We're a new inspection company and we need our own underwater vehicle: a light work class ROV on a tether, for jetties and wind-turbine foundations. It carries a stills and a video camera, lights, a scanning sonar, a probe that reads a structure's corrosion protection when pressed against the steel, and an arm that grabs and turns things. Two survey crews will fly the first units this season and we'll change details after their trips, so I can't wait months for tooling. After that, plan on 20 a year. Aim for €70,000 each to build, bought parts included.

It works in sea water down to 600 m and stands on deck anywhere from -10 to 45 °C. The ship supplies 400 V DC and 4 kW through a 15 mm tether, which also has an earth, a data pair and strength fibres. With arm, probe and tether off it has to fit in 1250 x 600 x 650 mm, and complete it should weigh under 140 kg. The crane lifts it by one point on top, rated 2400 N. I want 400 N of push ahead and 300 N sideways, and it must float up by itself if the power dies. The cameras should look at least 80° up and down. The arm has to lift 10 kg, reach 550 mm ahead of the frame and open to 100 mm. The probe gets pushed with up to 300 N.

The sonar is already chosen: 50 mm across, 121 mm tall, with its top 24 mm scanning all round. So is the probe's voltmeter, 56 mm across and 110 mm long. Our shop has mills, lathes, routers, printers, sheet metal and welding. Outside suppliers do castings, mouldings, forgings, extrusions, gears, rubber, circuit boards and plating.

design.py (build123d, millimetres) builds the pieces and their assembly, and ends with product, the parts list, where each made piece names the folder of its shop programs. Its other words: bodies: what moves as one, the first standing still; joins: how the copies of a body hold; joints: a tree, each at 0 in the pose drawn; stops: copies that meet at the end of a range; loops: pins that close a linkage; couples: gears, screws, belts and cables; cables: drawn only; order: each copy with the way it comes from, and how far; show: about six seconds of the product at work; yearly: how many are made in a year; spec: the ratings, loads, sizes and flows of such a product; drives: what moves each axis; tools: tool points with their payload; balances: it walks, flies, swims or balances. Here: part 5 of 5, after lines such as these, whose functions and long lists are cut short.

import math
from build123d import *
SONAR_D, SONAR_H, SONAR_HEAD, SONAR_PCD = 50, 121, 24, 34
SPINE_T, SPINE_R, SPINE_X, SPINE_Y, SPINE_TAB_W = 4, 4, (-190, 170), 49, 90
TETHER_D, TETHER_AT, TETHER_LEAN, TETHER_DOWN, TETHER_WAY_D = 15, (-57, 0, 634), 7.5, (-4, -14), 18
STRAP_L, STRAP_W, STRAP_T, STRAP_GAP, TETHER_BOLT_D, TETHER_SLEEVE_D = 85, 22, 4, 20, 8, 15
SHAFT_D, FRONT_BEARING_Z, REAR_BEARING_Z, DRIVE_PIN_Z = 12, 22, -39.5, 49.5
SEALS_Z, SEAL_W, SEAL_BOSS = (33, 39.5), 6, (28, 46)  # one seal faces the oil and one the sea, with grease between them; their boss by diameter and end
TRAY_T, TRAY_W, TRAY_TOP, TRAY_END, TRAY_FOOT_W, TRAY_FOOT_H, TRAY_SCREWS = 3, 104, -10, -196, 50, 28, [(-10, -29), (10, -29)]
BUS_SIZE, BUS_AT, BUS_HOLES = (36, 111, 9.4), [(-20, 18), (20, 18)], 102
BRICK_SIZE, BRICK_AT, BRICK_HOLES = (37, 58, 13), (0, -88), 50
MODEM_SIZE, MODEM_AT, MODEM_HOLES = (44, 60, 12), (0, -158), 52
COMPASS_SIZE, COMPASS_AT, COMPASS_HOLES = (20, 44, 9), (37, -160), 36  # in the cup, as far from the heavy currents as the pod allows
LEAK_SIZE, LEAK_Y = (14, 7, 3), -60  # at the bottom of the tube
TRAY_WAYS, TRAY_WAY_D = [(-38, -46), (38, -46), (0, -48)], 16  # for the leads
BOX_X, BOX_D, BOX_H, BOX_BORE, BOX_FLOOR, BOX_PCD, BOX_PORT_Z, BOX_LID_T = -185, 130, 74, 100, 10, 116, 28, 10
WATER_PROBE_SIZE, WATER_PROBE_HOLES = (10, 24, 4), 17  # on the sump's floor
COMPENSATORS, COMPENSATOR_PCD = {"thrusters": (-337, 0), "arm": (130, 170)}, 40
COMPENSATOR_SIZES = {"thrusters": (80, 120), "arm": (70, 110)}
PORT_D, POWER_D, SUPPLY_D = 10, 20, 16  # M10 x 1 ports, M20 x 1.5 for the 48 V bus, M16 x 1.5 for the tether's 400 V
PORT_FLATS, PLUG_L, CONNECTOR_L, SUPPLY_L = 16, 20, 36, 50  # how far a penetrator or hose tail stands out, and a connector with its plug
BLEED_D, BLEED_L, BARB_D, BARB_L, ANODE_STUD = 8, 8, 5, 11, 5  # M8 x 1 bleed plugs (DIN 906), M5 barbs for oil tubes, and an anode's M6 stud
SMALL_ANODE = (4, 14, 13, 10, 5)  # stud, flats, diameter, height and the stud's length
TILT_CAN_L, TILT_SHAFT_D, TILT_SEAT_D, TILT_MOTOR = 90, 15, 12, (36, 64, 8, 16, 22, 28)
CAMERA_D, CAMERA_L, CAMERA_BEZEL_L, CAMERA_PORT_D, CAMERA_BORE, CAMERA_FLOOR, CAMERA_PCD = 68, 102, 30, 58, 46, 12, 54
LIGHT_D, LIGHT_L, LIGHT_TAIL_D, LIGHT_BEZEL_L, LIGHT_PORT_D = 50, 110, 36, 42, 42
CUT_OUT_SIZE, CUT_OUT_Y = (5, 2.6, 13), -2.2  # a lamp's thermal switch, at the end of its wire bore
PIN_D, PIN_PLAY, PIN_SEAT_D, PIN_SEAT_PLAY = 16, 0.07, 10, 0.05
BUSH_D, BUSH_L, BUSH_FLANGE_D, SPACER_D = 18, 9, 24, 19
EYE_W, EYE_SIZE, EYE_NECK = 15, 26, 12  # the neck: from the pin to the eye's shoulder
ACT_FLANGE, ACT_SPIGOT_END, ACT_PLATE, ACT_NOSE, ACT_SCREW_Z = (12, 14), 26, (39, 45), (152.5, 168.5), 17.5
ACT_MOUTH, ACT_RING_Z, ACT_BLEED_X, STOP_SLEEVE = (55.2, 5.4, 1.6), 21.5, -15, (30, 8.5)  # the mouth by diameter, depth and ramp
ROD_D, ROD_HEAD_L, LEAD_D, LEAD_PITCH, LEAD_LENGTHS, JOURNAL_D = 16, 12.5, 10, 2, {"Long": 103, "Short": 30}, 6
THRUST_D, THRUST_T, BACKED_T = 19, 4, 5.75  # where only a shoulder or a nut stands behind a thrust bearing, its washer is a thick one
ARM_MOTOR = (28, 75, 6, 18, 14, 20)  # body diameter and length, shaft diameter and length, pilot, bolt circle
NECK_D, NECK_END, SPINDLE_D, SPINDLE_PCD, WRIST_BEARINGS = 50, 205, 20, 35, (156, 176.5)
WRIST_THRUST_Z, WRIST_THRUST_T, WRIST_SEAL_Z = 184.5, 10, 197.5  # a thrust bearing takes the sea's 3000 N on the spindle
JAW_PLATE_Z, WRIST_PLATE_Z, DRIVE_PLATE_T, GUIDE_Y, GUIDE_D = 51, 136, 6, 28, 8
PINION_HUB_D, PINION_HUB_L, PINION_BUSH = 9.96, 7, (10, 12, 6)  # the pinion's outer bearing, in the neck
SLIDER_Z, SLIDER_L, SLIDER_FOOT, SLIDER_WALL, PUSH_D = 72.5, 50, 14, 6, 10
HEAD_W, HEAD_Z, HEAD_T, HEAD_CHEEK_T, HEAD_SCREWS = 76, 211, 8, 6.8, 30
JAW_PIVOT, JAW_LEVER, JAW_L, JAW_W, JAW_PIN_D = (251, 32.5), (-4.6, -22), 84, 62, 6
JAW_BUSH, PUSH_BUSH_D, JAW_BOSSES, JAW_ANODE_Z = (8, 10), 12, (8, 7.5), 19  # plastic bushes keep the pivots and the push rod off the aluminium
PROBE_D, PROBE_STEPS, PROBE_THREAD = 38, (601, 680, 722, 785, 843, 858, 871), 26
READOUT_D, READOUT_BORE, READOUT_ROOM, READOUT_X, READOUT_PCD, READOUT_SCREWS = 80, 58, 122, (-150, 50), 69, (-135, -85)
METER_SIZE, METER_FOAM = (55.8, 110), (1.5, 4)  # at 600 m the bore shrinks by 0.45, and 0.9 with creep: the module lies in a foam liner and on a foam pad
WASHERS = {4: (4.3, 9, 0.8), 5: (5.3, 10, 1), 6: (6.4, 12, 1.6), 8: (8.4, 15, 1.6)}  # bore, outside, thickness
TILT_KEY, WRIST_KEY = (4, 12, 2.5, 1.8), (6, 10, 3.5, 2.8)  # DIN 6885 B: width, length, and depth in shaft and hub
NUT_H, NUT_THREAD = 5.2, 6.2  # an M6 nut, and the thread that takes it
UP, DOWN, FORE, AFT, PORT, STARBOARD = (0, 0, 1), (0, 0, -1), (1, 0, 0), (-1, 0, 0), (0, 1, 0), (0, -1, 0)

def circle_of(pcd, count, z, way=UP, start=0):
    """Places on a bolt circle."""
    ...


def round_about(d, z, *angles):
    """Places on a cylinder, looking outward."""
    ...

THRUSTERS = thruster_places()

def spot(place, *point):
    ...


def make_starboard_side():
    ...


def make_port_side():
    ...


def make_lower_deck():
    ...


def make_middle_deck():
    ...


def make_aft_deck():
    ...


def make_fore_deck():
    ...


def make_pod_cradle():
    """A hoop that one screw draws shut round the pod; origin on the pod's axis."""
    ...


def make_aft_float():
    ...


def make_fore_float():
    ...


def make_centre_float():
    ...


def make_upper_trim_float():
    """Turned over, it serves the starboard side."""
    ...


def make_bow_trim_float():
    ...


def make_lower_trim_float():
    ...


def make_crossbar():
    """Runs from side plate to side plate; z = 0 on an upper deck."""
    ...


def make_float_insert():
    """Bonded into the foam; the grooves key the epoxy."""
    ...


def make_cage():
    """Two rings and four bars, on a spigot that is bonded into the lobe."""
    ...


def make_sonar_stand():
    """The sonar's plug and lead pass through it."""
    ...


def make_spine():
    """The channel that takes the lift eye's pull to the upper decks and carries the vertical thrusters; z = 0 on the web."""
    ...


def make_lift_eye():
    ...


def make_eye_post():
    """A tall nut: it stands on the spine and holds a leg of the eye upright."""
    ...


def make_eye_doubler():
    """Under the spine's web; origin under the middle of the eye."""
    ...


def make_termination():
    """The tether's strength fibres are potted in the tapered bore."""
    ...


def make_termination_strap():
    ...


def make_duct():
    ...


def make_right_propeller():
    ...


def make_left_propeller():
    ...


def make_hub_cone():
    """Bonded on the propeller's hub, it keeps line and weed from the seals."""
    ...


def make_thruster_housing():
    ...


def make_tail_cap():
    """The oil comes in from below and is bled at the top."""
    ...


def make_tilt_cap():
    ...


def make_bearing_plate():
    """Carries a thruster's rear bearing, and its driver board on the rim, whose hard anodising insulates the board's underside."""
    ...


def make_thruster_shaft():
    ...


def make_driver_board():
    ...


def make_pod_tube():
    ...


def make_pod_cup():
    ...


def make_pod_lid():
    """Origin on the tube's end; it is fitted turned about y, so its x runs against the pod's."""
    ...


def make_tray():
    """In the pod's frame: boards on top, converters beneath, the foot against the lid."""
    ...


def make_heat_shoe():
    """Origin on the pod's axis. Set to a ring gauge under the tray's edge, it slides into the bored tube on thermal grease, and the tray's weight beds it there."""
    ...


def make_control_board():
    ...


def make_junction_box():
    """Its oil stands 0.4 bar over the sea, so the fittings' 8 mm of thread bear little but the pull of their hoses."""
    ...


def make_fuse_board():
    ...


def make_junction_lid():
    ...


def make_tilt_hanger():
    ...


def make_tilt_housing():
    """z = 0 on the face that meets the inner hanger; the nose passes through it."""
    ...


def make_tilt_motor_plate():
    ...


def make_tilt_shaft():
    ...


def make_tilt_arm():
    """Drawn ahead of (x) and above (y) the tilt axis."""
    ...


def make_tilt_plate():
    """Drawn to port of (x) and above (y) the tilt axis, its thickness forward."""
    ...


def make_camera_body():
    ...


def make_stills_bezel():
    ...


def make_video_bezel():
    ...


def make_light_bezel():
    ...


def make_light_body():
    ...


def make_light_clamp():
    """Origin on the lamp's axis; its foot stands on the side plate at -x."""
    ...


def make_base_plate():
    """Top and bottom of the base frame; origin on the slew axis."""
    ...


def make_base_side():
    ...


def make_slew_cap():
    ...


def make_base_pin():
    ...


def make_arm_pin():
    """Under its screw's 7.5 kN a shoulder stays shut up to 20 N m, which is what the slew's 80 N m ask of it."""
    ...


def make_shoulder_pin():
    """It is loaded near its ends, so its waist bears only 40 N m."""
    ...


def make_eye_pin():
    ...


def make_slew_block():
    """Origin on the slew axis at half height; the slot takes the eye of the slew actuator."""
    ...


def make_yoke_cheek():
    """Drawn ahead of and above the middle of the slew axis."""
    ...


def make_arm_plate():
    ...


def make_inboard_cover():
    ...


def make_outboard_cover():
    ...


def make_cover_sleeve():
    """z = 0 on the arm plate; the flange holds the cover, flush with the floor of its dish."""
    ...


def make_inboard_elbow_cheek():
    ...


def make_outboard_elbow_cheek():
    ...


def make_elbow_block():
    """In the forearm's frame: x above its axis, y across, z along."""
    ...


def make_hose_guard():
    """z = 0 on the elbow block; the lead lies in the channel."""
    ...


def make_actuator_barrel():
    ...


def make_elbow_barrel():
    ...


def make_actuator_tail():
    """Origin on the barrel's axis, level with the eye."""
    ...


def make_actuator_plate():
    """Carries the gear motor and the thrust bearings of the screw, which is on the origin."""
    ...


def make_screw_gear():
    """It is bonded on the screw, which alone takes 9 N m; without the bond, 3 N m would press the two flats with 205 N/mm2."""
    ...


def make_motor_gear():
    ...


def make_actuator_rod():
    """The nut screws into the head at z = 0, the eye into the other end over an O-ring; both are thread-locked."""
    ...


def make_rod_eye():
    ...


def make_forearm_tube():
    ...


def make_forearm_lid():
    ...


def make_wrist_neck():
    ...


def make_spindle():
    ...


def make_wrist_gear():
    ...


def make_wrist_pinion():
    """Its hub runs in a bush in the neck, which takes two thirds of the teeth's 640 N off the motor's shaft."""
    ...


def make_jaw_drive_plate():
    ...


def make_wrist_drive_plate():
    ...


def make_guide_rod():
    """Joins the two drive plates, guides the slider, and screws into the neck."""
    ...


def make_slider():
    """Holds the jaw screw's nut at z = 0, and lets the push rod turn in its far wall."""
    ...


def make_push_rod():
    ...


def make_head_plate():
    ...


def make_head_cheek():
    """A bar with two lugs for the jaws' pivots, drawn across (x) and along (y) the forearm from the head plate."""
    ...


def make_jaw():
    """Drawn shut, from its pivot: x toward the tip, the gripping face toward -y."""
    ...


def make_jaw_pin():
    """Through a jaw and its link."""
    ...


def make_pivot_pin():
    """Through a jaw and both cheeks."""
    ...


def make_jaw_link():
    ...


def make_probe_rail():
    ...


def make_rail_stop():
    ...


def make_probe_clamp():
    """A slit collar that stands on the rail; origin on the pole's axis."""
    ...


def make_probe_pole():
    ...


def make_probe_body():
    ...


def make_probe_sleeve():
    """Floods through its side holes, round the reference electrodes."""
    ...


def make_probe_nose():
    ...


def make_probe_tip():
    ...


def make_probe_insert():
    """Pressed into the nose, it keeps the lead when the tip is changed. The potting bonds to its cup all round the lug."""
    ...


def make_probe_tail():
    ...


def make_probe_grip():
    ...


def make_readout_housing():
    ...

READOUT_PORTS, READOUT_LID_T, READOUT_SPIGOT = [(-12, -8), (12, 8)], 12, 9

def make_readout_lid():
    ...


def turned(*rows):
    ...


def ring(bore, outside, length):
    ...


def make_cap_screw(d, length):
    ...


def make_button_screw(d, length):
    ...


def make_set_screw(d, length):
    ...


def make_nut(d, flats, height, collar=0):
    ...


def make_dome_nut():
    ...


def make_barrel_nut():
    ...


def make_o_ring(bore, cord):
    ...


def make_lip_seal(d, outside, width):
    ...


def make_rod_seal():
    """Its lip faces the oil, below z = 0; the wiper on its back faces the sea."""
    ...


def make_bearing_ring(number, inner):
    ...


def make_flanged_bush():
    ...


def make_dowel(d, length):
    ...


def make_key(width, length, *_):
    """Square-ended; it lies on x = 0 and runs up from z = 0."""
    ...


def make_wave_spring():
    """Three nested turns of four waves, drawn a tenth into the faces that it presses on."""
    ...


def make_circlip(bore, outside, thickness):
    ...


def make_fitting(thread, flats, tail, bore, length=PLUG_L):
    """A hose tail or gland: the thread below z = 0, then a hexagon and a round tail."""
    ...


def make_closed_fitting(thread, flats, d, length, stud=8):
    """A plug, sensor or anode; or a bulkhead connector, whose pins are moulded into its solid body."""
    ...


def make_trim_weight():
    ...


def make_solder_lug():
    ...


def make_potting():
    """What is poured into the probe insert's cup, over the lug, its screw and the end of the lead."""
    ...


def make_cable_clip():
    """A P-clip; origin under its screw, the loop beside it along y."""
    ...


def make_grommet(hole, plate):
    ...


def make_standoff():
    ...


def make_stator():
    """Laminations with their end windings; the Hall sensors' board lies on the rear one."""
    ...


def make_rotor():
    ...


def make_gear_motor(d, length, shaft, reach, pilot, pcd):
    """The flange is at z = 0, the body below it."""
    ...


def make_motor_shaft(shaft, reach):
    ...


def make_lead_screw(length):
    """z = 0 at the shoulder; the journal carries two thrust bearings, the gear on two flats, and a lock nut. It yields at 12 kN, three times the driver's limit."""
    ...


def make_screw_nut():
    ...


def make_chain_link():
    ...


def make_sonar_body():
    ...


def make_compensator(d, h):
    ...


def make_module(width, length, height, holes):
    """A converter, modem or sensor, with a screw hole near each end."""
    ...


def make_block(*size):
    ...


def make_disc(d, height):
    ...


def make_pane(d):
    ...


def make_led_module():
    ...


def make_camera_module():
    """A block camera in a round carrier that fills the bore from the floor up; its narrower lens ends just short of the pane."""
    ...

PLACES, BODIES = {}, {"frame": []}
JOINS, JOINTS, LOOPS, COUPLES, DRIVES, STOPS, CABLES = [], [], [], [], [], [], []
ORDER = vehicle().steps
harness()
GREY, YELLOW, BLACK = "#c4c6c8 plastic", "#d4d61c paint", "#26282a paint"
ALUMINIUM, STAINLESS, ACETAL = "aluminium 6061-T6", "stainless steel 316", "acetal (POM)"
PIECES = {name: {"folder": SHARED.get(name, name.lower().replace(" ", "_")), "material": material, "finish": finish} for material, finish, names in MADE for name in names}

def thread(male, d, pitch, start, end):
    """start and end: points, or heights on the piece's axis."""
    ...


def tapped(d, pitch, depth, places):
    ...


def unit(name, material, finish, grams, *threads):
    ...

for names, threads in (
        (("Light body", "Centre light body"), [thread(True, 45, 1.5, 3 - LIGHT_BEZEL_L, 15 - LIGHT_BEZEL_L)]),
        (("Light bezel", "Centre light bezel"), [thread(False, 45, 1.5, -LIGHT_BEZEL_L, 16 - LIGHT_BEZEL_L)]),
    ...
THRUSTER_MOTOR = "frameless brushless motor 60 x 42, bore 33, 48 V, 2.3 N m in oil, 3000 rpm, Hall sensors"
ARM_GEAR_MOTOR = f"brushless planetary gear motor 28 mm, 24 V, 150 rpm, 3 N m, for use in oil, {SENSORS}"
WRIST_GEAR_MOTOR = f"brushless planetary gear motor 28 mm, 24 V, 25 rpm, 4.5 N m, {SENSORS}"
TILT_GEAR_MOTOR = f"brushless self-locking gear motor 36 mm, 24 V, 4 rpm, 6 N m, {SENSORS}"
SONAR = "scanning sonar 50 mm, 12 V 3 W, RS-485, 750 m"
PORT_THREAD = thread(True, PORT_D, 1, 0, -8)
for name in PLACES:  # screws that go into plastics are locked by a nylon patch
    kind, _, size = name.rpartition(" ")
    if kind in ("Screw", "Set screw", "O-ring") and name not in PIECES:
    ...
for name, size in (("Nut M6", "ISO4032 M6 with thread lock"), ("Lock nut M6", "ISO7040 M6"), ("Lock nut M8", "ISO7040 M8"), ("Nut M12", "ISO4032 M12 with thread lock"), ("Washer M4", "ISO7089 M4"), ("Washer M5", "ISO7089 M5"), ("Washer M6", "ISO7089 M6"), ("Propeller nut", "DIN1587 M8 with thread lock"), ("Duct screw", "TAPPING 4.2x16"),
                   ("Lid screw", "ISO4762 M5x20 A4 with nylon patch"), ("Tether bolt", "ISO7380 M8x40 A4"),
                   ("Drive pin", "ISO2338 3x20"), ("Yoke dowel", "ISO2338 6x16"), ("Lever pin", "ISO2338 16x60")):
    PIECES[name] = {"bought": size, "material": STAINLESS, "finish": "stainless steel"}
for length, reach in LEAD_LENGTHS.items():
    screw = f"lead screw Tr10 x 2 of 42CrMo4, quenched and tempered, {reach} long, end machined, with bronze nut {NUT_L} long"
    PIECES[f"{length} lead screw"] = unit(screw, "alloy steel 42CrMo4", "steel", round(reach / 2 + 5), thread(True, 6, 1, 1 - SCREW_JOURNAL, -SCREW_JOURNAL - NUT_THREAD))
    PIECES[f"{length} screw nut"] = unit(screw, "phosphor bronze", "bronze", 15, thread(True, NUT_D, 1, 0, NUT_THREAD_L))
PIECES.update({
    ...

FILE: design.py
    "Spindle circlip": unit("shaft circlip DIN 471 20 x 1.2", "spring steel", "blackened steel", 1.3),
    "Tether sleeve": unit("round spacer M8 x 20, outside 15, A4", STAINLESS, "stainless steel", 19),
    "Chain link": unit("quick link 8 mm, 52 x 16 inside, A4", STAINLESS, "blackened steel", 60),
    "Plate spacer": unit("round spacer M4 x 13, outside 7, aluminium", ALUMINIUM, "aluminium", 1),
    "Guide spacer": unit("round spacer M5 x 14, outside 10, aluminium", ALUMINIUM, "aluminium", 2),
    "Pivot bush": unit("flanged plain bush 16 x 18 x 9, flange 24, plastic", ACETAL, "black plastic", 1),
    "Eye bush": unit("plain bush 16 x 18 x 15, plastic", ACETAL, "black plastic", 1.2),
    "Jaw bush": unit("plain bush 6 x 8 x 10, plastic", ACETAL, "black plastic", 0.3),
    "Push bush": unit("plain bush 10 x 12 x 8, plastic", ACETAL, "black plastic", 0.4),
    "Rod bush": unit("plain bush 16 x 18 x 9, plastic", ACETAL, "black plastic", 0.7),
    "Journal bush": unit("sintered bush 6 x 8 x 6, bronze", "sintered bronze", "bronze", 0.9),
    "Thrust bearing": unit("needle thrust bearing AXK 0619 with two washers, 6 x 19 x 4, 6.8 kN", "bearing steel 100Cr6", "steel", 6),
    "Backed thrust bearing": unit("needle thrust bearing AXK 0619 with washers AS 0619 and LS 0619, 6 x 19 x 5.75, 6.8 kN", "bearing steel 100Cr6", "steel", 9),
    "Pinion bush": unit("sintered bush 10 x 12 x 6, bronze", "sintered bronze", "bronze", 1.4),
    "Stop sleeve": unit("round spacer, bore 16.1, outside 30, 8.5 long, A4", STAINLESS, "blackened steel", 34),
    "Wrist thrust bearing": unit("thrust ball bearing 51104, 20 x 35 x 10", "bearing steel 100Cr6", "steel", 37),
    "Wrist support ring": unit("support ring DIN 988 28 x 40 x 2", STAINLESS, "stainless steel", 10),
    "Tilt support ring": unit("support ring DIN 988 22 x 32 x 2", STAINLESS, "stainless steel", 6.5),
    "Tilt circlip": unit("shaft circlip DIN 471 15 x 1", "spring steel", "blackened steel", 0.7),
    "Thruster seal": unit("pressure-rated rotary shaft seal 12 x 22 x 6, type BABSL, 4 bar at 3000 rpm, FKM, stainless spring", "rubber FKM", "black rubber", 4),
    "Tilt seal": unit("high-pressure rotary shaft seal 15 x 32 x 7, 100 bar", "rubber FKM", "black rubber", 8),
    "Wrist seal": unit("high-pressure rotary shaft seal 25 x 40 x 7, 100 bar", "rubber FKM", "black rubber", 11),
    "Rod seal": unit("cased rod seal with wiper 16 x 24 x 5 / 6, 100 bar", "rubber NBR", "black rubber", 2),
    "Thruster stator": unit(THRUSTER_MOTOR, "laminated silicon steel and copper", "copper", 440),
    "Thruster rotor": unit(THRUSTER_MOTOR, "steel ring with neodymium magnets", "nickel", 175),
    "Arm gear motor": unit(ARM_GEAR_MOTOR, "steel", "steel", 235, *tapped(3, 0.5, 7, circle_of(ARM_MOTOR[5], 2, 0, start=90))),
    "Arm motor shaft": unit(ARM_GEAR_MOTOR, "steel C45", "steel", 5),
    "Wrist gear motor": unit(WRIST_GEAR_MOTOR, "steel", "steel", 250, *tapped(3, 0.5, 7, circle_of(ARM_MOTOR[5], 2, 0, start=90))),
    "Wrist motor shaft": unit(WRIST_GEAR_MOTOR, "steel C45", "steel", 5),
    "Tilt gear motor": unit(TILT_GEAR_MOTOR, "steel", "steel", 330, *tapped(3, 0.5, 7, circle_of(TILT_MOTOR[5], 2, 0, start=90))),
    "Tilt motor shaft": unit(TILT_GEAR_MOTOR, "steel C45", "steel", 9),
    **{piece: unit(f"subsea bulkhead connector M10 x 1, 16 AF, with {ways} moulded-in pins, locking plug and face seal, 60 V 5 A, 100 bar open face", STAINLESS, "black rubber", 38, PORT_THREAD)
       for piece, ways in (("Connector", 8), ("Camera connector", 6), ("Sensor connector", 4), ("Light connector", 3))},
    "Supply connector": unit("subsea bulkhead connector M16 x 1.5, 22 AF, with 5 moulded-in pins, earth first, locking plug and face seal, 600 V 20 A, 100 bar open face", STAINLESS, "black rubber", 110, thread(True, SUPPLY_D, 1.5, 0, -8)),
    "Penetrator": unit("potted, water-blocked cable penetrator M10 x 1, 16 AF, with face seal, 100 bar", STAINLESS, "black rubber", 22, PORT_THREAD),
    "Taper penetrator": unit("potted, water-blocked cable penetrator M10 x 1 taper (DIN 158), 100 bar", STAINLESS, "black rubber", 18, PORT_THREAD),
    "Power penetrator": unit("potted, water-blocked cable penetrator M20 x 1.5 taper (DIN 158), 2 x 80 A and two pairs, 100 bar", STAINLESS, "black rubber", 70, thread(True, POWER_D, 1.5, 0, -8)),
    "Bleed plug": unit("taper plug DIN 906 M8 x 1, A4, with thread sealant", STAINLESS, "stainless steel", 2.5, thread(True, BLEED_D, 1, 0, -BLEED_L)),
    "Oil barb": unit("barbed fitting M5 for 4 mm tube, with seal and clip, A4", STAINLESS, "stainless steel", 3, thread(True, BARB_D, 0.8, 0, -8)),
    "Oil manifold": unit("three-way barbed fitting M10 x 1 taper for 4 mm tubes, with clips, A4", STAINLESS, "stainless steel", 25, PORT_THREAD),
    "Cable clip": unit("cushioned P-clip 14 x 10 for M5, A4", STAINLESS, "black rubber", 5),
    "Hose tail": unit("hose fitting M10 x 1 taper for 9 mm oil-filled cable, A4", STAINLESS, "stainless steel", 18, PORT_THREAD),
    "Vent plug": unit("vacuum test plug M10 x 1 with seal", STAINLESS, "stainless steel", 15, PORT_THREAD),
    "Depth sensor": unit("pressure sensor 100 bar M10 x 1, I2C, 3.3 V", STAINLESS, "stainless steel", 25, PORT_THREAD),
    "Anode": unit("zinc anode 20 x 14 with M6 stud", "zinc", "zinc", 33, thread(True, 6, 1, 0, -ANODE_STUD)),  # housings without one are bonded to the pod's by their leads' screens
    "Small anode": unit("zinc anode 14 x 10 with M4 stud", "zinc", "zinc", 11, thread(True, SMALL_ANODE[0], 0.7, 0, -SMALL_ANODE[4])),
    "Bus converter": unit("isolated bus converter 400 V to 48 V, 1750 W", "potted module", "aluminium", 145),
    "24 V converter": unit("isolated converter 400 V to 24 V, 500 W, on a quarter-brick base plate", "potted module", "black plastic", 110),
    "Tether modem": unit("tether modem with Ethernet switch and serial port, 12 V 3 W", "potted module", "black plastic", 45),
    "Compass": unit("attitude and heading module with gyros, accelerometers and magnetometer, 12 V 0.5 W, RS-485", "potted module", "black plastic", 15),
    "Leak probe": unit("self-adhesive sponge leak probe 14 x 7, two leads, 3.3 V", "foam", "#1c4a9c plastic", 0.5),
    "Bonding washer": unit("serrated lock washer DIN 6798 A M5, A4", STAINLESS, "stainless steel", 0.3),
    "Trim weight": unit("coated lead trim weight 120 x 88 x 25", "lead", "grey paint", 2950),
    "Earth lock washer": unit("serrated lock washer DIN 6798 A M3, A4, for the earth screw", STAINLESS, "stainless steel", 0.1),
    "Solder lug": unit("ring lug M3, bent, tinned", "brass C260", "tin", 0.2),
    "Water probe": unit("water-in-oil probe with two gold-plated electrodes, 10 x 24, two leads", "PA6", "black plastic", 2),
    "Thermal switch": unit("bimetal thermal protector 70 C, normally closed, 24 V 3 A", "PA6", "white plastic", 1),
    "Potting": unit("polyurethane potting compound for subsea splices", "polyurethane", "black plastic", 1.2),
    "Meter liner": unit("soft foam sheet 113 x 175 x 1.5, rolled", "foam", "black rubber", 1.5),
    "Meter pad": unit("soft foam disc 55 x 4", "foam", "black rubber", 0.8),
    **{piece: unit(name, ACETAL, "black plastic", grams, *tapped(6, 1, 17, circle_of(COMPENSATOR_PCD, 2, 0, DOWN, 90)), *tapped(PORT_D, 1, 12, round_about(COMPENSATOR_SIZES[circuit][0], BOX_PORT_Z, 0)))
       for piece, circuit, name, grams in (("Compensator", "arm", "spring-loaded oil compensator 0.2 l, 0.4 bar, filled", 520),
                                           ("Thruster compensator", "thrusters", "spring-loaded oil compensator 0.3 l, 0.4 bar, with low-level switch, filled", 720))},
    "Sonar body": unit(SONAR, ALUMINIUM, BLACK, 300, *tapped(5, 0.8, 12, circle_of(SONAR_PCD, 2, 0, DOWN)), thread(False, PORT_D, 1, 0, 10)),
    "Sonar head": unit(SONAR, "polyurethane", "#1c4a9c plastic", 55),
    "LED module": unit("two-wire COB LED module 24 V 40 W, 4000 lm, dimmed by PWM of its supply", "aluminium core board", "#d8d070 plastic", 5),  # cooled by the sea through its body; off on deck
    "Light pane": unit("sapphire window 42 x 8", "glass", "clear", 44),
    "Stills pane": unit("coated sapphire window 58 x 8", "glass", "#5a3a4a glass", 84),
    "Video pane": unit("sapphire window 58 x 8", "glass", "clear", 84),
    "Stills camera module": unit("HD stills camera module 46 mm, 12 V 4 W, Ethernet", "ABS", "black plastic", 120),
    "Video camera module": unit("1080p video camera module 46 mm with 10 x zoom, 12 V 4 W, Ethernet", "ABS", "black plastic", 120),
    "Reference electrodes": unit("twin silver / silver chloride reference electrode, 22 x 73", "PVC", "grey plastic", 35),
    "Voltmeter module": unit("twin-channel CP voltmeter module 56 x 110, 12 V, RS-485", ACETAL, "black plastic", 260),
})

if __name__ == "__main__":
    def copies(piece, shape):
        return [place * shape for place in PLACES[piece]]

    assembly = Compound(children=[
        *copies("Lower deck", make_lower_deck()),  # Lower deck
        *copies("Base plate", make_base_plate()),  # Base plate
        *copies("Base pin", make_base_pin()),  # Base pin
        *copies("Slew block", make_slew_block()),  # Slew block
        *copies("Actuator tail", make_actuator_tail()),  # Actuator tail
        *copies("Actuator plate", make_actuator_plate()),  # Actuator plate
        *copies("Screw gear", make_screw_gear()),  # Screw gear
        *copies("Motor gear", make_motor_gear()),  # Motor gear
        *copies("Actuator rod", make_actuator_rod()),  # Actuator rod
        *copies("Actuator barrel", make_actuator_barrel()),  # Actuator barrel
        *copies("Elbow barrel", make_elbow_barrel()),  # Elbow barrel
        *copies("Rod eye", make_rod_eye()),  # Rod eye
        *copies("Yoke cheek", make_yoke_cheek()),  # Yoke cheek
        *copies("Eye pin", make_eye_pin()),  # Eye pin
        *copies("Base side", make_base_side()),  # Base side
        *copies("Slew cap", make_slew_cap()),  # Slew cap
        *copies("Arm pin", make_arm_pin()),  # Arm pin
        *copies("Shoulder pin", make_shoulder_pin()),  # Shoulder pin
        *copies("Arm plate", make_arm_plate()),  # Arm plate
        *copies("Wrist neck", make_wrist_neck()),  # Wrist neck
        *copies("Spindle", make_spindle()),  # Spindle
        *copies("Wrist gear", make_wrist_gear()),  # Wrist gear
        *copies("Wrist drive plate", make_wrist_drive_plate()),  # Wrist drive plate
        *copies("Wrist pinion", make_wrist_pinion()),  # Wrist pinion
        *copies("Guide rod", make_guide_rod()),  # Guide rod
        *copies("Jaw drive plate", make_jaw_drive_plate()),  # Jaw drive plate
        *copies("Slider", make_slider()),  # Slider
        *copies("Push rod", make_push_rod()),  # Push rod
        *copies("Forearm tube", make_forearm_tube()),  # Forearm tube
        *copies("Forearm lid", make_forearm_lid()),  # Forearm lid
        *copies("Head plate", make_head_plate()),  # Head plate
        *copies("Jaw link", make_jaw_link()),  # Jaw link
        *copies("Jaw", make_jaw()),  # Jaw
        *copies("Jaw pin", make_jaw_pin()),  # Jaw pin
        *copies("Pivot pin", make_pivot_pin()),  # Pivot pin
        *copies("Head cheek", make_head_cheek()),  # Head cheek
        *copies("Elbow block", make_elbow_block()),  # Elbow block
        *copies("Hose guard", make_hose_guard()),  # Hose guard
        *copies("Outboard elbow cheek", make_outboard_elbow_cheek()),  # Outboard elbow cheek
        *copies("Inboard elbow cheek", make_inboard_elbow_cheek()),  # Inboard elbow cheek
        *copies("Outboard cover", make_outboard_cover()),  # Outboard cover
        *copies("Inboard cover", make_inboard_cover()),  # Inboard cover
        *copies("Cover sleeve", make_cover_sleeve()),  # Cover sleeve
        *copies("Probe pole", make_probe_pole()),  # Probe pole
        *copies("Probe body", make_probe_body()),  # Probe body
        *copies("Probe tail", make_probe_tail()),  # Probe tail
        *copies("Probe grip", make_probe_grip()),  # Probe grip
        *copies("Probe sleeve", make_probe_sleeve()),  # Probe sleeve
        *copies("Probe clamp", make_probe_clamp()),  # Probe clamp
        *copies("Probe nose", make_probe_nose()),  # Probe nose
        *copies("Probe tip", make_probe_tip()),  # Probe tip
        *copies("Probe insert", make_probe_insert()),  # Probe insert
        *copies("Readout housing", make_readout_housing()),  # Readout housing
        *copies("Readout lid", make_readout_lid()),  # Readout lid
        *copies("Probe rail", make_probe_rail()),  # Probe rail
        *copies("Rail stop", make_rail_stop()),  # Rail stop
        *copies("Junction box", make_junction_box()),  # Junction box
        *copies("Junction lid", make_junction_lid()),  # Junction lid
        *copies("Fuse board", make_fuse_board()),  # Fuse board
        *copies("Starboard side", make_starboard_side()),  # Starboard side
        *copies("Light clamp", make_light_clamp()),  # Light clamp
        *copies("Light body", make_light_body()),  # Light body
        *copies("Light bezel", make_light_bezel()),  # Light bezel
        *copies("Middle deck", make_middle_deck()),  # Middle deck
        *copies("Pod lid", make_pod_lid()),  # Pod lid
        *copies("Pod cup", make_pod_cup()),  # Pod cup
        *copies("Tray", make_tray()),  # Tray
        *copies("Heat shoe", make_heat_shoe()),  # Heat shoe
        *copies("Control board", make_control_board()),  # Control board
        *copies("Driver board", make_driver_board()),  # Driver board
        *copies("Pod tube", make_pod_tube()),  # Pod tube
        *copies("Pod cradle", make_pod_cradle()),  # Pod cradle
        *copies("Thruster housing", make_thruster_housing()),  # Thruster housing
        *copies("Thruster shaft", make_thruster_shaft()),  # Thruster shaft
        *copies("Bearing plate", make_bearing_plate()),  # Bearing plate
        *copies("Tail cap", make_tail_cap()),  # Tail cap
        *copies("Duct", make_duct()),  # Duct
        *copies("Left propeller", make_left_propeller()),  # Left propeller
        *copies("Right propeller", make_right_propeller()),  # Right propeller
        *copies("Hub cone", make_hub_cone()),  # Hub cone
        *copies("Lower trim float", make_lower_trim_float()),  # Lower trim float
        *copies("Float insert", make_float_insert()),  # Float insert
        *copies("Spine", make_spine()),  # Spine
        *copies("Lift eye", make_lift_eye()),  # Lift eye
        *copies("Eye post", make_eye_post()),  # Eye post
        *copies("Eye doubler", make_eye_doubler()),  # Eye doubler
        *copies("Centre float", make_centre_float()),  # Centre float
        *copies("Aft deck", make_aft_deck()),  # Aft deck
        *copies("Fore deck", make_fore_deck()),  # Fore deck
        *copies("Sonar stand", make_sonar_stand()),  # Sonar stand
        *copies("Tilt housing", make_tilt_housing()),  # Tilt housing
        *copies("Tilt motor plate", make_tilt_motor_plate()),  # Tilt motor plate
        *copies("Tilt shaft", make_tilt_shaft()),  # Tilt shaft
        *copies("Tilt cap", make_tilt_cap()),  # Tilt cap
        *copies("Tilt hanger", make_tilt_hanger()),  # Tilt hanger
        *copies("Tilt plate", make_tilt_plate()),  # Tilt plate
        *copies("Tilt arm", make_tilt_arm()),  # Tilt arm
        *copies("Stills camera body", make_camera_body()),  # Stills camera body
        *copies("Stills bezel", make_stills_bezel()),  # Stills bezel
        *copies("Video camera body", make_camera_body()),  # Video camera body
        *copies("Video bezel", make_video_bezel()),  # Video bezel
        *copies("Centre light body", make_light_body()),  # Centre light body
        *copies("Centre light bezel", make_light_bezel()),  # Centre light bezel
        *copies("Aft float", make_aft_float()),  # Aft float
        *copies("Crossbar", make_crossbar()),  # Crossbar
        *copies("Fore float", make_fore_float()),  # Fore float
        *copies("Cage", make_cage()),  # Cage
        *copies("Upper trim float", make_upper_trim_float()),  # Upper trim float
        *copies("Bow trim float", make_bow_trim_float()),  # Bow trim float
        *copies("Port side", make_port_side()),  # Port side
        *copies("Termination", make_termination()),  # Termination
        *copies("Termination strap", make_termination_strap()),  # Termination strap
        *copies("Barrel nut", make_barrel_nut()),  # Barrel nut
        *copies("Washer M6", ring(*WASHERS[6])),  # Washer M6
        *copies("Spacer 45", ring(PIN_D + 0.2, SPACER_D, 45)),  # Spacer 45
        *copies("Pivot bush", make_flanged_bush()),  # Pivot bush
        *copies("Eye bush", ring(PIN_D, BUSH_D, EYE_W)),  # Eye bush
        *copies("Connector", make_closed_fitting(PORT_D, PORT_FLATS, 15, CONNECTOR_L)),  # Connector
        *copies("Camera connector", make_closed_fitting(PORT_D, PORT_FLATS, 15, CONNECTOR_L)),  # Camera connector
        *copies("Sensor connector", make_closed_fitting(PORT_D, PORT_FLATS, 15, CONNECTOR_L)),  # Sensor connector
        *copies("Light connector", make_closed_fitting(PORT_D, PORT_FLATS, 15, CONNECTOR_L)),  # Light connector
        *copies("Supply connector", make_closed_fitting(SUPPLY_D, 22, 21, SUPPLY_L)),  # Supply connector
        *copies("Penetrator", make_closed_fitting(PORT_D, PORT_FLATS, 12, PLUG_L)),  # Penetrator
        *copies("Plate spacer", ring(4.3, 7, ACT_PLATE[0] - ACT_SPIGOT_END)),  # Plate spacer
        *copies("Journal bush", ring(JOURNAL_D + 0.04, JOURNAL_D + 2, DRIVE_PLATE_T)),  # Journal bush
        *copies("Grommet 6", make_grommet(6, DRIVE_PLATE_T)),  # Grommet 6
        *copies("Arm gear motor", make_gear_motor(*ARM_MOTOR)),  # Arm gear motor
        *copies("Arm motor shaft", make_motor_shaft(*ARM_MOTOR[2:4])),  # Arm motor shaft
        *copies("Thrust bearing", ring(JOURNAL_D + 0.05, THRUST_D, THRUST_T)),  # Thrust bearing
        *copies("Backed thrust bearing", ring(JOURNAL_D + 0.05, THRUST_D, BACKED_T)),  # Backed thrust bearing
        *copies("Pinion bush", ring(*PINION_BUSH)),  # Pinion bush
        *copies("Stop sleeve", ring(ROD_D + 0.1, *STOP_SLEEVE)),  # Stop sleeve
        *copies("Long lead screw", make_lead_screw(LEAD_LENGTHS["Long"])),  # Long lead screw
        *copies("Long screw nut", make_screw_nut()),  # Long screw nut

        *copies("Nut M6", make_nut(6, 10, NUT_H)),  # Nut M6
        *copies("Rod bush", ring(ROD_D, ROD_D + 2, BUSH_L)),  # Rod bush
        *copies("Rod seal", make_rod_seal()),  # Rod seal
        *copies("Lever pin", make_dowel(PIN_D, 60)),  # Lever pin
        *copies("Yoke dowel", make_dowel(6, 16)),  # Yoke dowel
        *copies("Spacer 36", ring(PIN_D + 0.2, SPACER_D, 36)),  # Spacer 36
        *copies("Spacer 10.8", ring(PIN_D + 0.2, SPACER_D, 10.8)),  # Spacer 10.8
        *copies("Spacer 20", ring(PIN_D + 0.2, SPACER_D, 20)),  # Spacer 20
        *copies("Spacer 13", ring(PIN_D + 0.2, SPACER_D, 13)),  # Spacer 13
        *copies("Spacer 58", ring(PIN_D + 0.2, SPACER_D, 58)),  # Spacer 58
        *copies("Bearing 6804 outer ring", make_bearing_ring(6804, inner=False)),  # Bearing 6804 outer ring
        *copies("Bearing 6804 inner ring", make_bearing_ring(6804, inner=True)),  # Bearing 6804 inner ring
        *copies("Wrist thrust bearing", ring(SPINDLE_D + 0.05, 35, WRIST_THRUST_T)),  # Wrist thrust bearing
        *copies("Wrist support ring", ring(28, 39.9, 2)),  # Wrist support ring
        *copies("Wrist seal", make_lip_seal(25, 40, 7)),  # Wrist seal
        *copies("Shim ring", ring(20, 24, 1)),  # Shim ring
        *copies("Key", make_key(*TILT_KEY)),  # Key
        *copies("Wrist key", make_key(*WRIST_KEY)),  # Wrist key
        *copies("Jaw bush", ring(JAW_PIN_D, *JAW_BUSH)),  # Jaw bush
        *copies("Push bush", ring(PUSH_D + 0.1, PUSH_BUSH_D, HEAD_T)),  # Push bush
        *copies("Spindle circlip", make_circlip(19, 25, 1.2)),  # Spindle circlip
        *copies("Guide spacer", ring(5.3, 10, WRIST_BEARINGS[0] - WRIST_PLATE_Z - DRIVE_PLATE_T)),  # Guide spacer
        *copies("Wrist gear motor", make_gear_motor(*ARM_MOTOR)),  # Wrist gear motor
        *copies("Wrist motor shaft", make_motor_shaft(*ARM_MOTOR[2:4])),  # Wrist motor shaft
        *copies("Grommet 10", make_grommet(10, DRIVE_PLATE_T)),  # Grommet 10
        *copies("Short lead screw", make_lead_screw(LEAD_LENGTHS["Short"])),  # Short lead screw
        *copies("Short screw nut", make_screw_nut()),  # Short screw nut
        *copies("Link pin", make_dowel(4, 14)),  # Link pin
        *copies("Spacer 33", ring(PIN_D + 0.2, SPACER_D, 33)),  # Spacer 33
        *copies("Reference electrodes", ring(5, 22, PROBE_STEPS[3] - PROBE_STEPS[1] - 32)),  # Reference electrodes
        *copies("Solder lug", make_solder_lug()),  # Solder lug
        *copies("Potting", make_potting()),  # Potting
        *copies("Voltmeter module", make_dowel(*METER_SIZE)),  # Voltmeter module
        *copies("Meter liner", ring(READOUT_BORE - 2 * METER_FOAM[0], READOUT_BORE, READOUT_ROOM - READOUT_SPIGOT)),  # Meter liner
        *copies("Meter pad", make_disc(READOUT_BORE - 2 * METER_FOAM[0], METER_FOAM[1])),  # Meter pad
        *copies("Hose tail", make_fitting(PORT_D, 13, 12, 7)),  # Hose tail
        *copies("Bleed plug", make_set_screw(BLEED_D, BLEED_L)),  # Bleed plug
        *copies("Oil barb", make_fitting(BARB_D, 8, 5, 2, BARB_L)),  # Oil barb
        *copies("Oil manifold", make_fitting(PORT_D, 17, 16, 6)),  # Oil manifold
        *copies("Cable clip", make_cable_clip()),  # Cable clip
        *copies("Power penetrator", make_closed_fitting(POWER_D, 24, 22, PLUG_L)),  # Power penetrator
        *copies("Water probe", make_module(*WATER_PROBE_SIZE, WATER_PROBE_HOLES)),  # Water probe
        *copies("Vent plug", make_closed_fitting(PORT_D, 13, 10, 9)),  # Vent plug
        *copies("Lid screw", make_cap_screw(5, 20)),  # Lid screw
        *copies("Compensator", make_compensator(*COMPENSATOR_SIZES["arm"])),  # Compensator
        *copies("Thruster compensator", make_compensator(*COMPENSATOR_SIZES["thrusters"])),  # Thruster compensator
        *copies("Thermal switch", make_block(*CUT_OUT_SIZE)),  # Thermal switch
        *copies("LED module", make_led_module()),  # LED module
        *copies("Light pane", make_pane(LIGHT_PORT_D)),  # Light pane
        *copies("Washer M8", ring(*WASHERS[8])),  # Washer M8
        *copies("Depth sensor", make_closed_fitting(PORT_D, 13, 12, 16)),  # Depth sensor
        *copies("Anode", make_closed_fitting(6, 17, 16, 14, ANODE_STUD)),  # Anode
        *copies("Small anode", make_closed_fitting(*SMALL_ANODE)),  # Small anode
        *copies("Earth lock washer", ring(3.2, 6, 0.5)),  # Earth lock washer
        *copies("Grommet 16", make_grommet(TRAY_WAY_D, TRAY_T)),  # Grommet 16
        *copies("Bus converter", make_module(*BUS_SIZE, BUS_HOLES)),  # Bus converter
        *copies("Standoff", make_standoff()),  # Standoff
        *copies("24 V converter", make_module(*BRICK_SIZE, BRICK_HOLES)),  # 24 V converter
        *copies("Tether modem", make_module(*MODEM_SIZE, MODEM_HOLES)),  # Tether modem
        *copies("Compass", make_module(*COMPASS_SIZE, COMPASS_HOLES)),  # Compass
        *copies("Leak probe", make_block(*LEAK_SIZE)),  # Leak probe
        *copies("Bonding washer", ring(5.3, 10, 0.6)),  # Bonding washer
        *copies("Lock nut M6", make_nut(6, 10, 5.2, 1.8)),  # Lock nut M6
        *copies("Bearing 6001 outer ring", make_bearing_ring(6001, inner=False)),  # Bearing 6001 outer ring
        *copies("Bearing 6001 inner ring", make_bearing_ring(6001, inner=True)),  # Bearing 6001 inner ring
        *copies("Thruster stator", make_stator()),  # Thruster stator
        *copies("Thruster rotor", make_rotor()),  # Thruster rotor
        *copies("Thruster seal", make_lip_seal(SHAFT_D, 22, SEAL_W)),  # Thruster seal
        *copies("Wave spring", make_wave_spring()),  # Wave spring
        *copies("Drive pin", make_dowel(3, 20)),  # Drive pin
        *copies("Duct insert", turned((5, 0), (5, -10), (6, -10), (6, 0))),  # Duct insert
        *copies("Duct screw", turned((0, -16), (0.8, -16), (4.2, -12.6), (4.2, 0), (8, 0), (8, 3.5, 1.4), (0, 3.5))),  # Duct screw
        *copies("Propeller washer", ring(8.4, 22, 2)),  # Propeller washer
        *copies("Propeller nut", make_dome_nut()),  # Propeller nut
        *copies("Washer M5", ring(*WASHERS[5])),  # Washer M5
        *copies("Washer M4", ring(*WASHERS[4])),  # Washer M4
        *copies("Grommet 18", make_grommet(TETHER_WAY_D, SPINE_T)),  # Grommet 18
        *copies("Nut M12", make_nut(12, 18, 10.8)),  # Nut M12
        *copies("Bearing 6802 outer ring", make_bearing_ring(6802, inner=False)),  # Bearing 6802 outer ring
        *copies("Bearing 6802 inner ring", make_bearing_ring(6802, inner=True)),  # Bearing 6802 inner ring
        *copies("Bearing 6002 outer ring", make_bearing_ring(6002, inner=False)),  # Bearing 6002 outer ring
        *copies("Bearing 6002 inner ring", make_bearing_ring(6002, inner=True)),  # Bearing 6002 inner ring
        *copies("Tilt gear motor", make_gear_motor(*TILT_MOTOR)),  # Tilt gear motor
        *copies("Tilt motor shaft", make_motor_shaft(*TILT_MOTOR[2:4])),  # Tilt motor shaft
        *copies("Tilt circlip", make_circlip(14.3, 19, 1)),  # Tilt circlip
        *copies("Tilt support ring", ring(22, 31.9, 2)),  # Tilt support ring
        *copies("Tilt seal", make_lip_seal(15, 32, 7)),  # Tilt seal
        *copies("Taper penetrator", make_closed_fitting(PORT_D, 13, 12, PLUG_L)),  # Taper penetrator
        *copies("Large washer M5", ring(5.3, 15, 1.2)),  # Large washer M5
        *copies("Stills camera module", make_camera_module()),  # Stills camera module
        *copies("Stills pane", make_pane(CAMERA_PORT_D)),  # Stills pane
        *copies("Video camera module", make_camera_module()),  # Video camera module
        *copies("Video pane", make_pane(CAMERA_PORT_D)),  # Video pane
        *copies("Sonar body", make_sonar_body()),  # Sonar body
        *copies("Sonar head", turned((0, 0), (SONAR_D, 0), (SONAR_D, SONAR_HEAD, 2), (0, SONAR_HEAD))),  # Sonar head
        *copies("Trim weight", make_trim_weight()),  # Trim weight
        *copies("Chain link", make_chain_link()),  # Chain link
        *copies("Tether sleeve", ring(8.4, TETHER_SLEEVE_D, STRAP_GAP)),  # Tether sleeve
        *copies("Tether bolt", make_button_screw(TETHER_BOLT_D, 40)),  # Tether bolt
        *copies("Lock nut M8", make_nut(8, 13, 6.8, 2.4)),  # Lock nut M8
        *copies("O-ring 10x1.5", make_o_ring(10, 1.5)),  # O-ring 10x1.5
        *copies("O-ring 10x2", make_o_ring(10, 2)),  # O-ring 10x2
        *copies("O-ring 36x2", make_o_ring(36, 2)),  # O-ring 36x2
        *copies("O-ring 50x2", make_o_ring(50, 2)),  # O-ring 50x2
        *copies("O-ring 52x2", make_o_ring(52, 2)),  # O-ring 52x2
        *copies("O-ring 54x2", make_o_ring(54, 2)),  # O-ring 54x2
        *copies("O-ring 58x2", make_o_ring(58, 2)),  # O-ring 58x2
        *copies("O-ring 76x2", make_o_ring(76, 2)),  # O-ring 76x2
        *copies("O-ring 96x2", make_o_ring(96, 2)),  # O-ring 96x2
        *copies("O-ring 126x3", make_o_ring(126, 3)),  # O-ring 126x3
        *copies("Screw M3x8", make_cap_screw(3, 8)),  # Screw M3x8
        *copies("Screw M3x10", make_cap_screw(3, 10)),  # Screw M3x10
        *copies("Screw M3x12", make_cap_screw(3, 12)),  # Screw M3x12
        *copies("Screw M3x16", make_cap_screw(3, 16)),  # Screw M3x16
        *copies("Screw M4x10", make_cap_screw(4, 10)),  # Screw M4x10
        *copies("Screw M4x12", make_cap_screw(4, 12)),  # Screw M4x12
        *copies("Screw M4x16", make_cap_screw(4, 16)),  # Screw M4x16
        *copies("Screw M4x20", make_cap_screw(4, 20)),  # Screw M4x20
        *copies("Screw M4x25", make_cap_screw(4, 25)),  # Screw M4x25
        *copies("Screw M5x12", make_cap_screw(5, 12)),  # Screw M5x12
        *copies("Screw M5x16", make_cap_screw(5, 16)),  # Screw M5x16
        *copies("Screw M5x20", make_cap_screw(5, 20)),  # Screw M5x20
        *copies("Screw M5x25", make_cap_screw(5, 25)),  # Screw M5x25
        *copies("Screw M5x30", make_cap_screw(5, 30)),  # Screw M5x30
        *copies("Screw M5x80", make_cap_screw(5, 80)),  # Screw M5x80
        *copies("Screw M6x16", make_cap_screw(6, 16)),  # Screw M6x16
        *copies("Screw M6x20", make_cap_screw(6, 20)),  # Screw M6x20
        *copies("Screw M6x25", make_cap_screw(6, 25)),  # Screw M6x25
        *copies("Screw M6x30", make_cap_screw(6, 30)),  # Screw M6x30
        *copies("Screw M6x40", make_cap_screw(6, 40)),  # Screw M6x40
        *copies("Screw M6x45", make_cap_screw(6, 45)),  # Screw M6x45
        *copies("Screw M6x70", make_cap_screw(6, 70)),  # Screw M6x70
        *copies("Screw M6x120", make_cap_screw(6, 120)),  # Screw M6x120
        *copies("Screw M6x150", make_cap_screw(6, 150)),  # Screw M6x150
        *copies("Screw M8x20", make_cap_screw(8, 20)),  # Screw M8x20
        *copies("Screw M8x35", make_cap_screw(8, 35)),  # Screw M8x35
        *copies("Screw M8x40", make_cap_screw(8, 40)),  # Screw M8x40
        *copies("Screw M8x45", make_cap_screw(8, 45)),  # Screw M8x45
        *copies("Screw M8x60", make_cap_screw(8, 60)),  # Screw M8x60
        *copies("Set screw M4x6", make_set_screw(4, 6)),  # Set screw M4x6
        *copies("Set screw M5x5", make_set_screw(5, 5)),  # Set screw M5x5
        *copies("Set screw M6x10", make_set_screw(6, 10)),  # Set screw M6x10
        *copies("Set screw M6x20", make_set_screw(6, 20)),  # Set screw M6x20
    ])

product = {
    "name": "Light work class underwater vehicle",
    "yearly": 20,
    "pieces": PIECES,
    "bodies": BODIES,
    "joins": JOINS,
    "joints": JOINTS,
    "stops": STOPS,
    "loops": LOOPS,
    "couples": COUPLES,
    "drives": DRIVES,
    "tools": [{"on": "Jaw-1", "at": spot(PLACES["Jaw"][0], JAW_L - 6, -JAW_PIVOT[1], 0), "payload_kg": 10}],
    "balances": True,
    # 400 V, 10 A (12 A at the end of a long tether), with an earth core: from the ship through the tether and its own 20 A connector to the pod's three converters. It enters no oil.
    #     Its 16 A breaker, the stop button and the insulation monitor are on the ship and cut this rail. The earth core ends on the pod's lid, to which tray, tube and cup are bonded.
    # 48 V, 70 A, isolated: from the bus converters (73 A), which feed nothing else, to the fuse board in the junction box, and over a 20 A fuse and an oil-filled hose to each
    #     thruster's own driver board (16 A, Hall sensors). The controller shares these 70 A among the six thrusters; each driver limits its phase currents by a shunt in each leg.
    # 24 V, 20 A, isolated: from a converter of its own to the control board, so that controller and modem outlive a fault of the thrusters; and on from its outlets:
    #     A 5 A fuse and a lead for each driver board in the pod: shoulder, elbow, slew and jaws (3 A each), wrist (1 A) and tilt (0.5 A). From there one lead takes phases
    #     and encoder to each motor. Lead screws and the tilt gear lock themselves, so there are no brakes.
    #     3 x 1.7 A, one lead to each light: out over a fuse and the lamp's thermal switch, back over a MOSFET that switches and dims it.
    # 12 V, 2 A: the control board's regulator, with a fused outlet and a lead each for modem, compass, both cameras, sonar and the probe's voltmeter.
    # 3.3 V: controller, depth sensor, leak probe, and the oil alarm: the junction box's water probe and the level switch of its compensator.
    # Data: the tether's pair ends on the modem, which has the cameras' Ethernet and RS-485 bus 1 to the control board. Bus 2 runs in the outlets' leads to the pod's drivers,
    #     compass, sonar and voltmeter, and in a pair of the 48 V cable to the junction box and the thrusters.
    "cables": CABLES,
    "order": ORDER,
    "show": [
        {"move": {"tilt": -35, "slew": -25, "shoulder": 12, "elbow": 45, "jaws": 7, **{f"{name} propeller": 720 for name in THRUSTERS}}, "seconds": 2},
        {"move": {"tilt": 10, "slew": -35, "shoulder": -15, "elbow": 50, "wrist": 90, **{f"{name} propeller": 1440 for name in THRUSTERS}}, "seconds": 1.5},
        {"move": {"jaws": -8, **{f"{name} propeller": 1800 for name in THRUSTERS}}, "seconds": 1},
        {"move": {"tilt": -20, "slew": 25, "shoulder": 15, "elbow": 10, "wrist": 270, **{f"{name} propeller": 2520 for name in THRUSTERS}}, "seconds": 2},
    ],
    # The mass is an estimate for a vehicle of this size. With arm, probe, oil, cables, foam and lead this one comes to 126 kg, displaces 0.8 kg more sea water, and rises slowly;
    # the centre of buoyancy lies 68 mm above the centre of mass. With the arm stretched out it hangs 7 degrees bow down and 7 to port.
    # On the way up the starboard vertical jet meets the pod's end and the middle deck, which leave it about 50 of its 150 N. The controller turns the port thruster down
    #     to match it, by the compass, so that the vehicle climbs level with 100 N, at 0.5 m/s. It dives with both in full.
    # The arm lifts its 10 kg from a vehicle that has landed; in open water each kilogram in the jaws tips the bow 7 degrees more.
    "spec": {"grams": 121000, "depth_m": 600, "volts": 400, "watts": 4000, "ip": 68, "use": "underwater, sea water, outdoor", "celsius": [-10, 45],
             "loads": [{"on": "Lift eye-1", "newtons": 2400, "way": UP}, {"on": "Probe tip-1", "newtons": 300, "way": AFT}]},
}
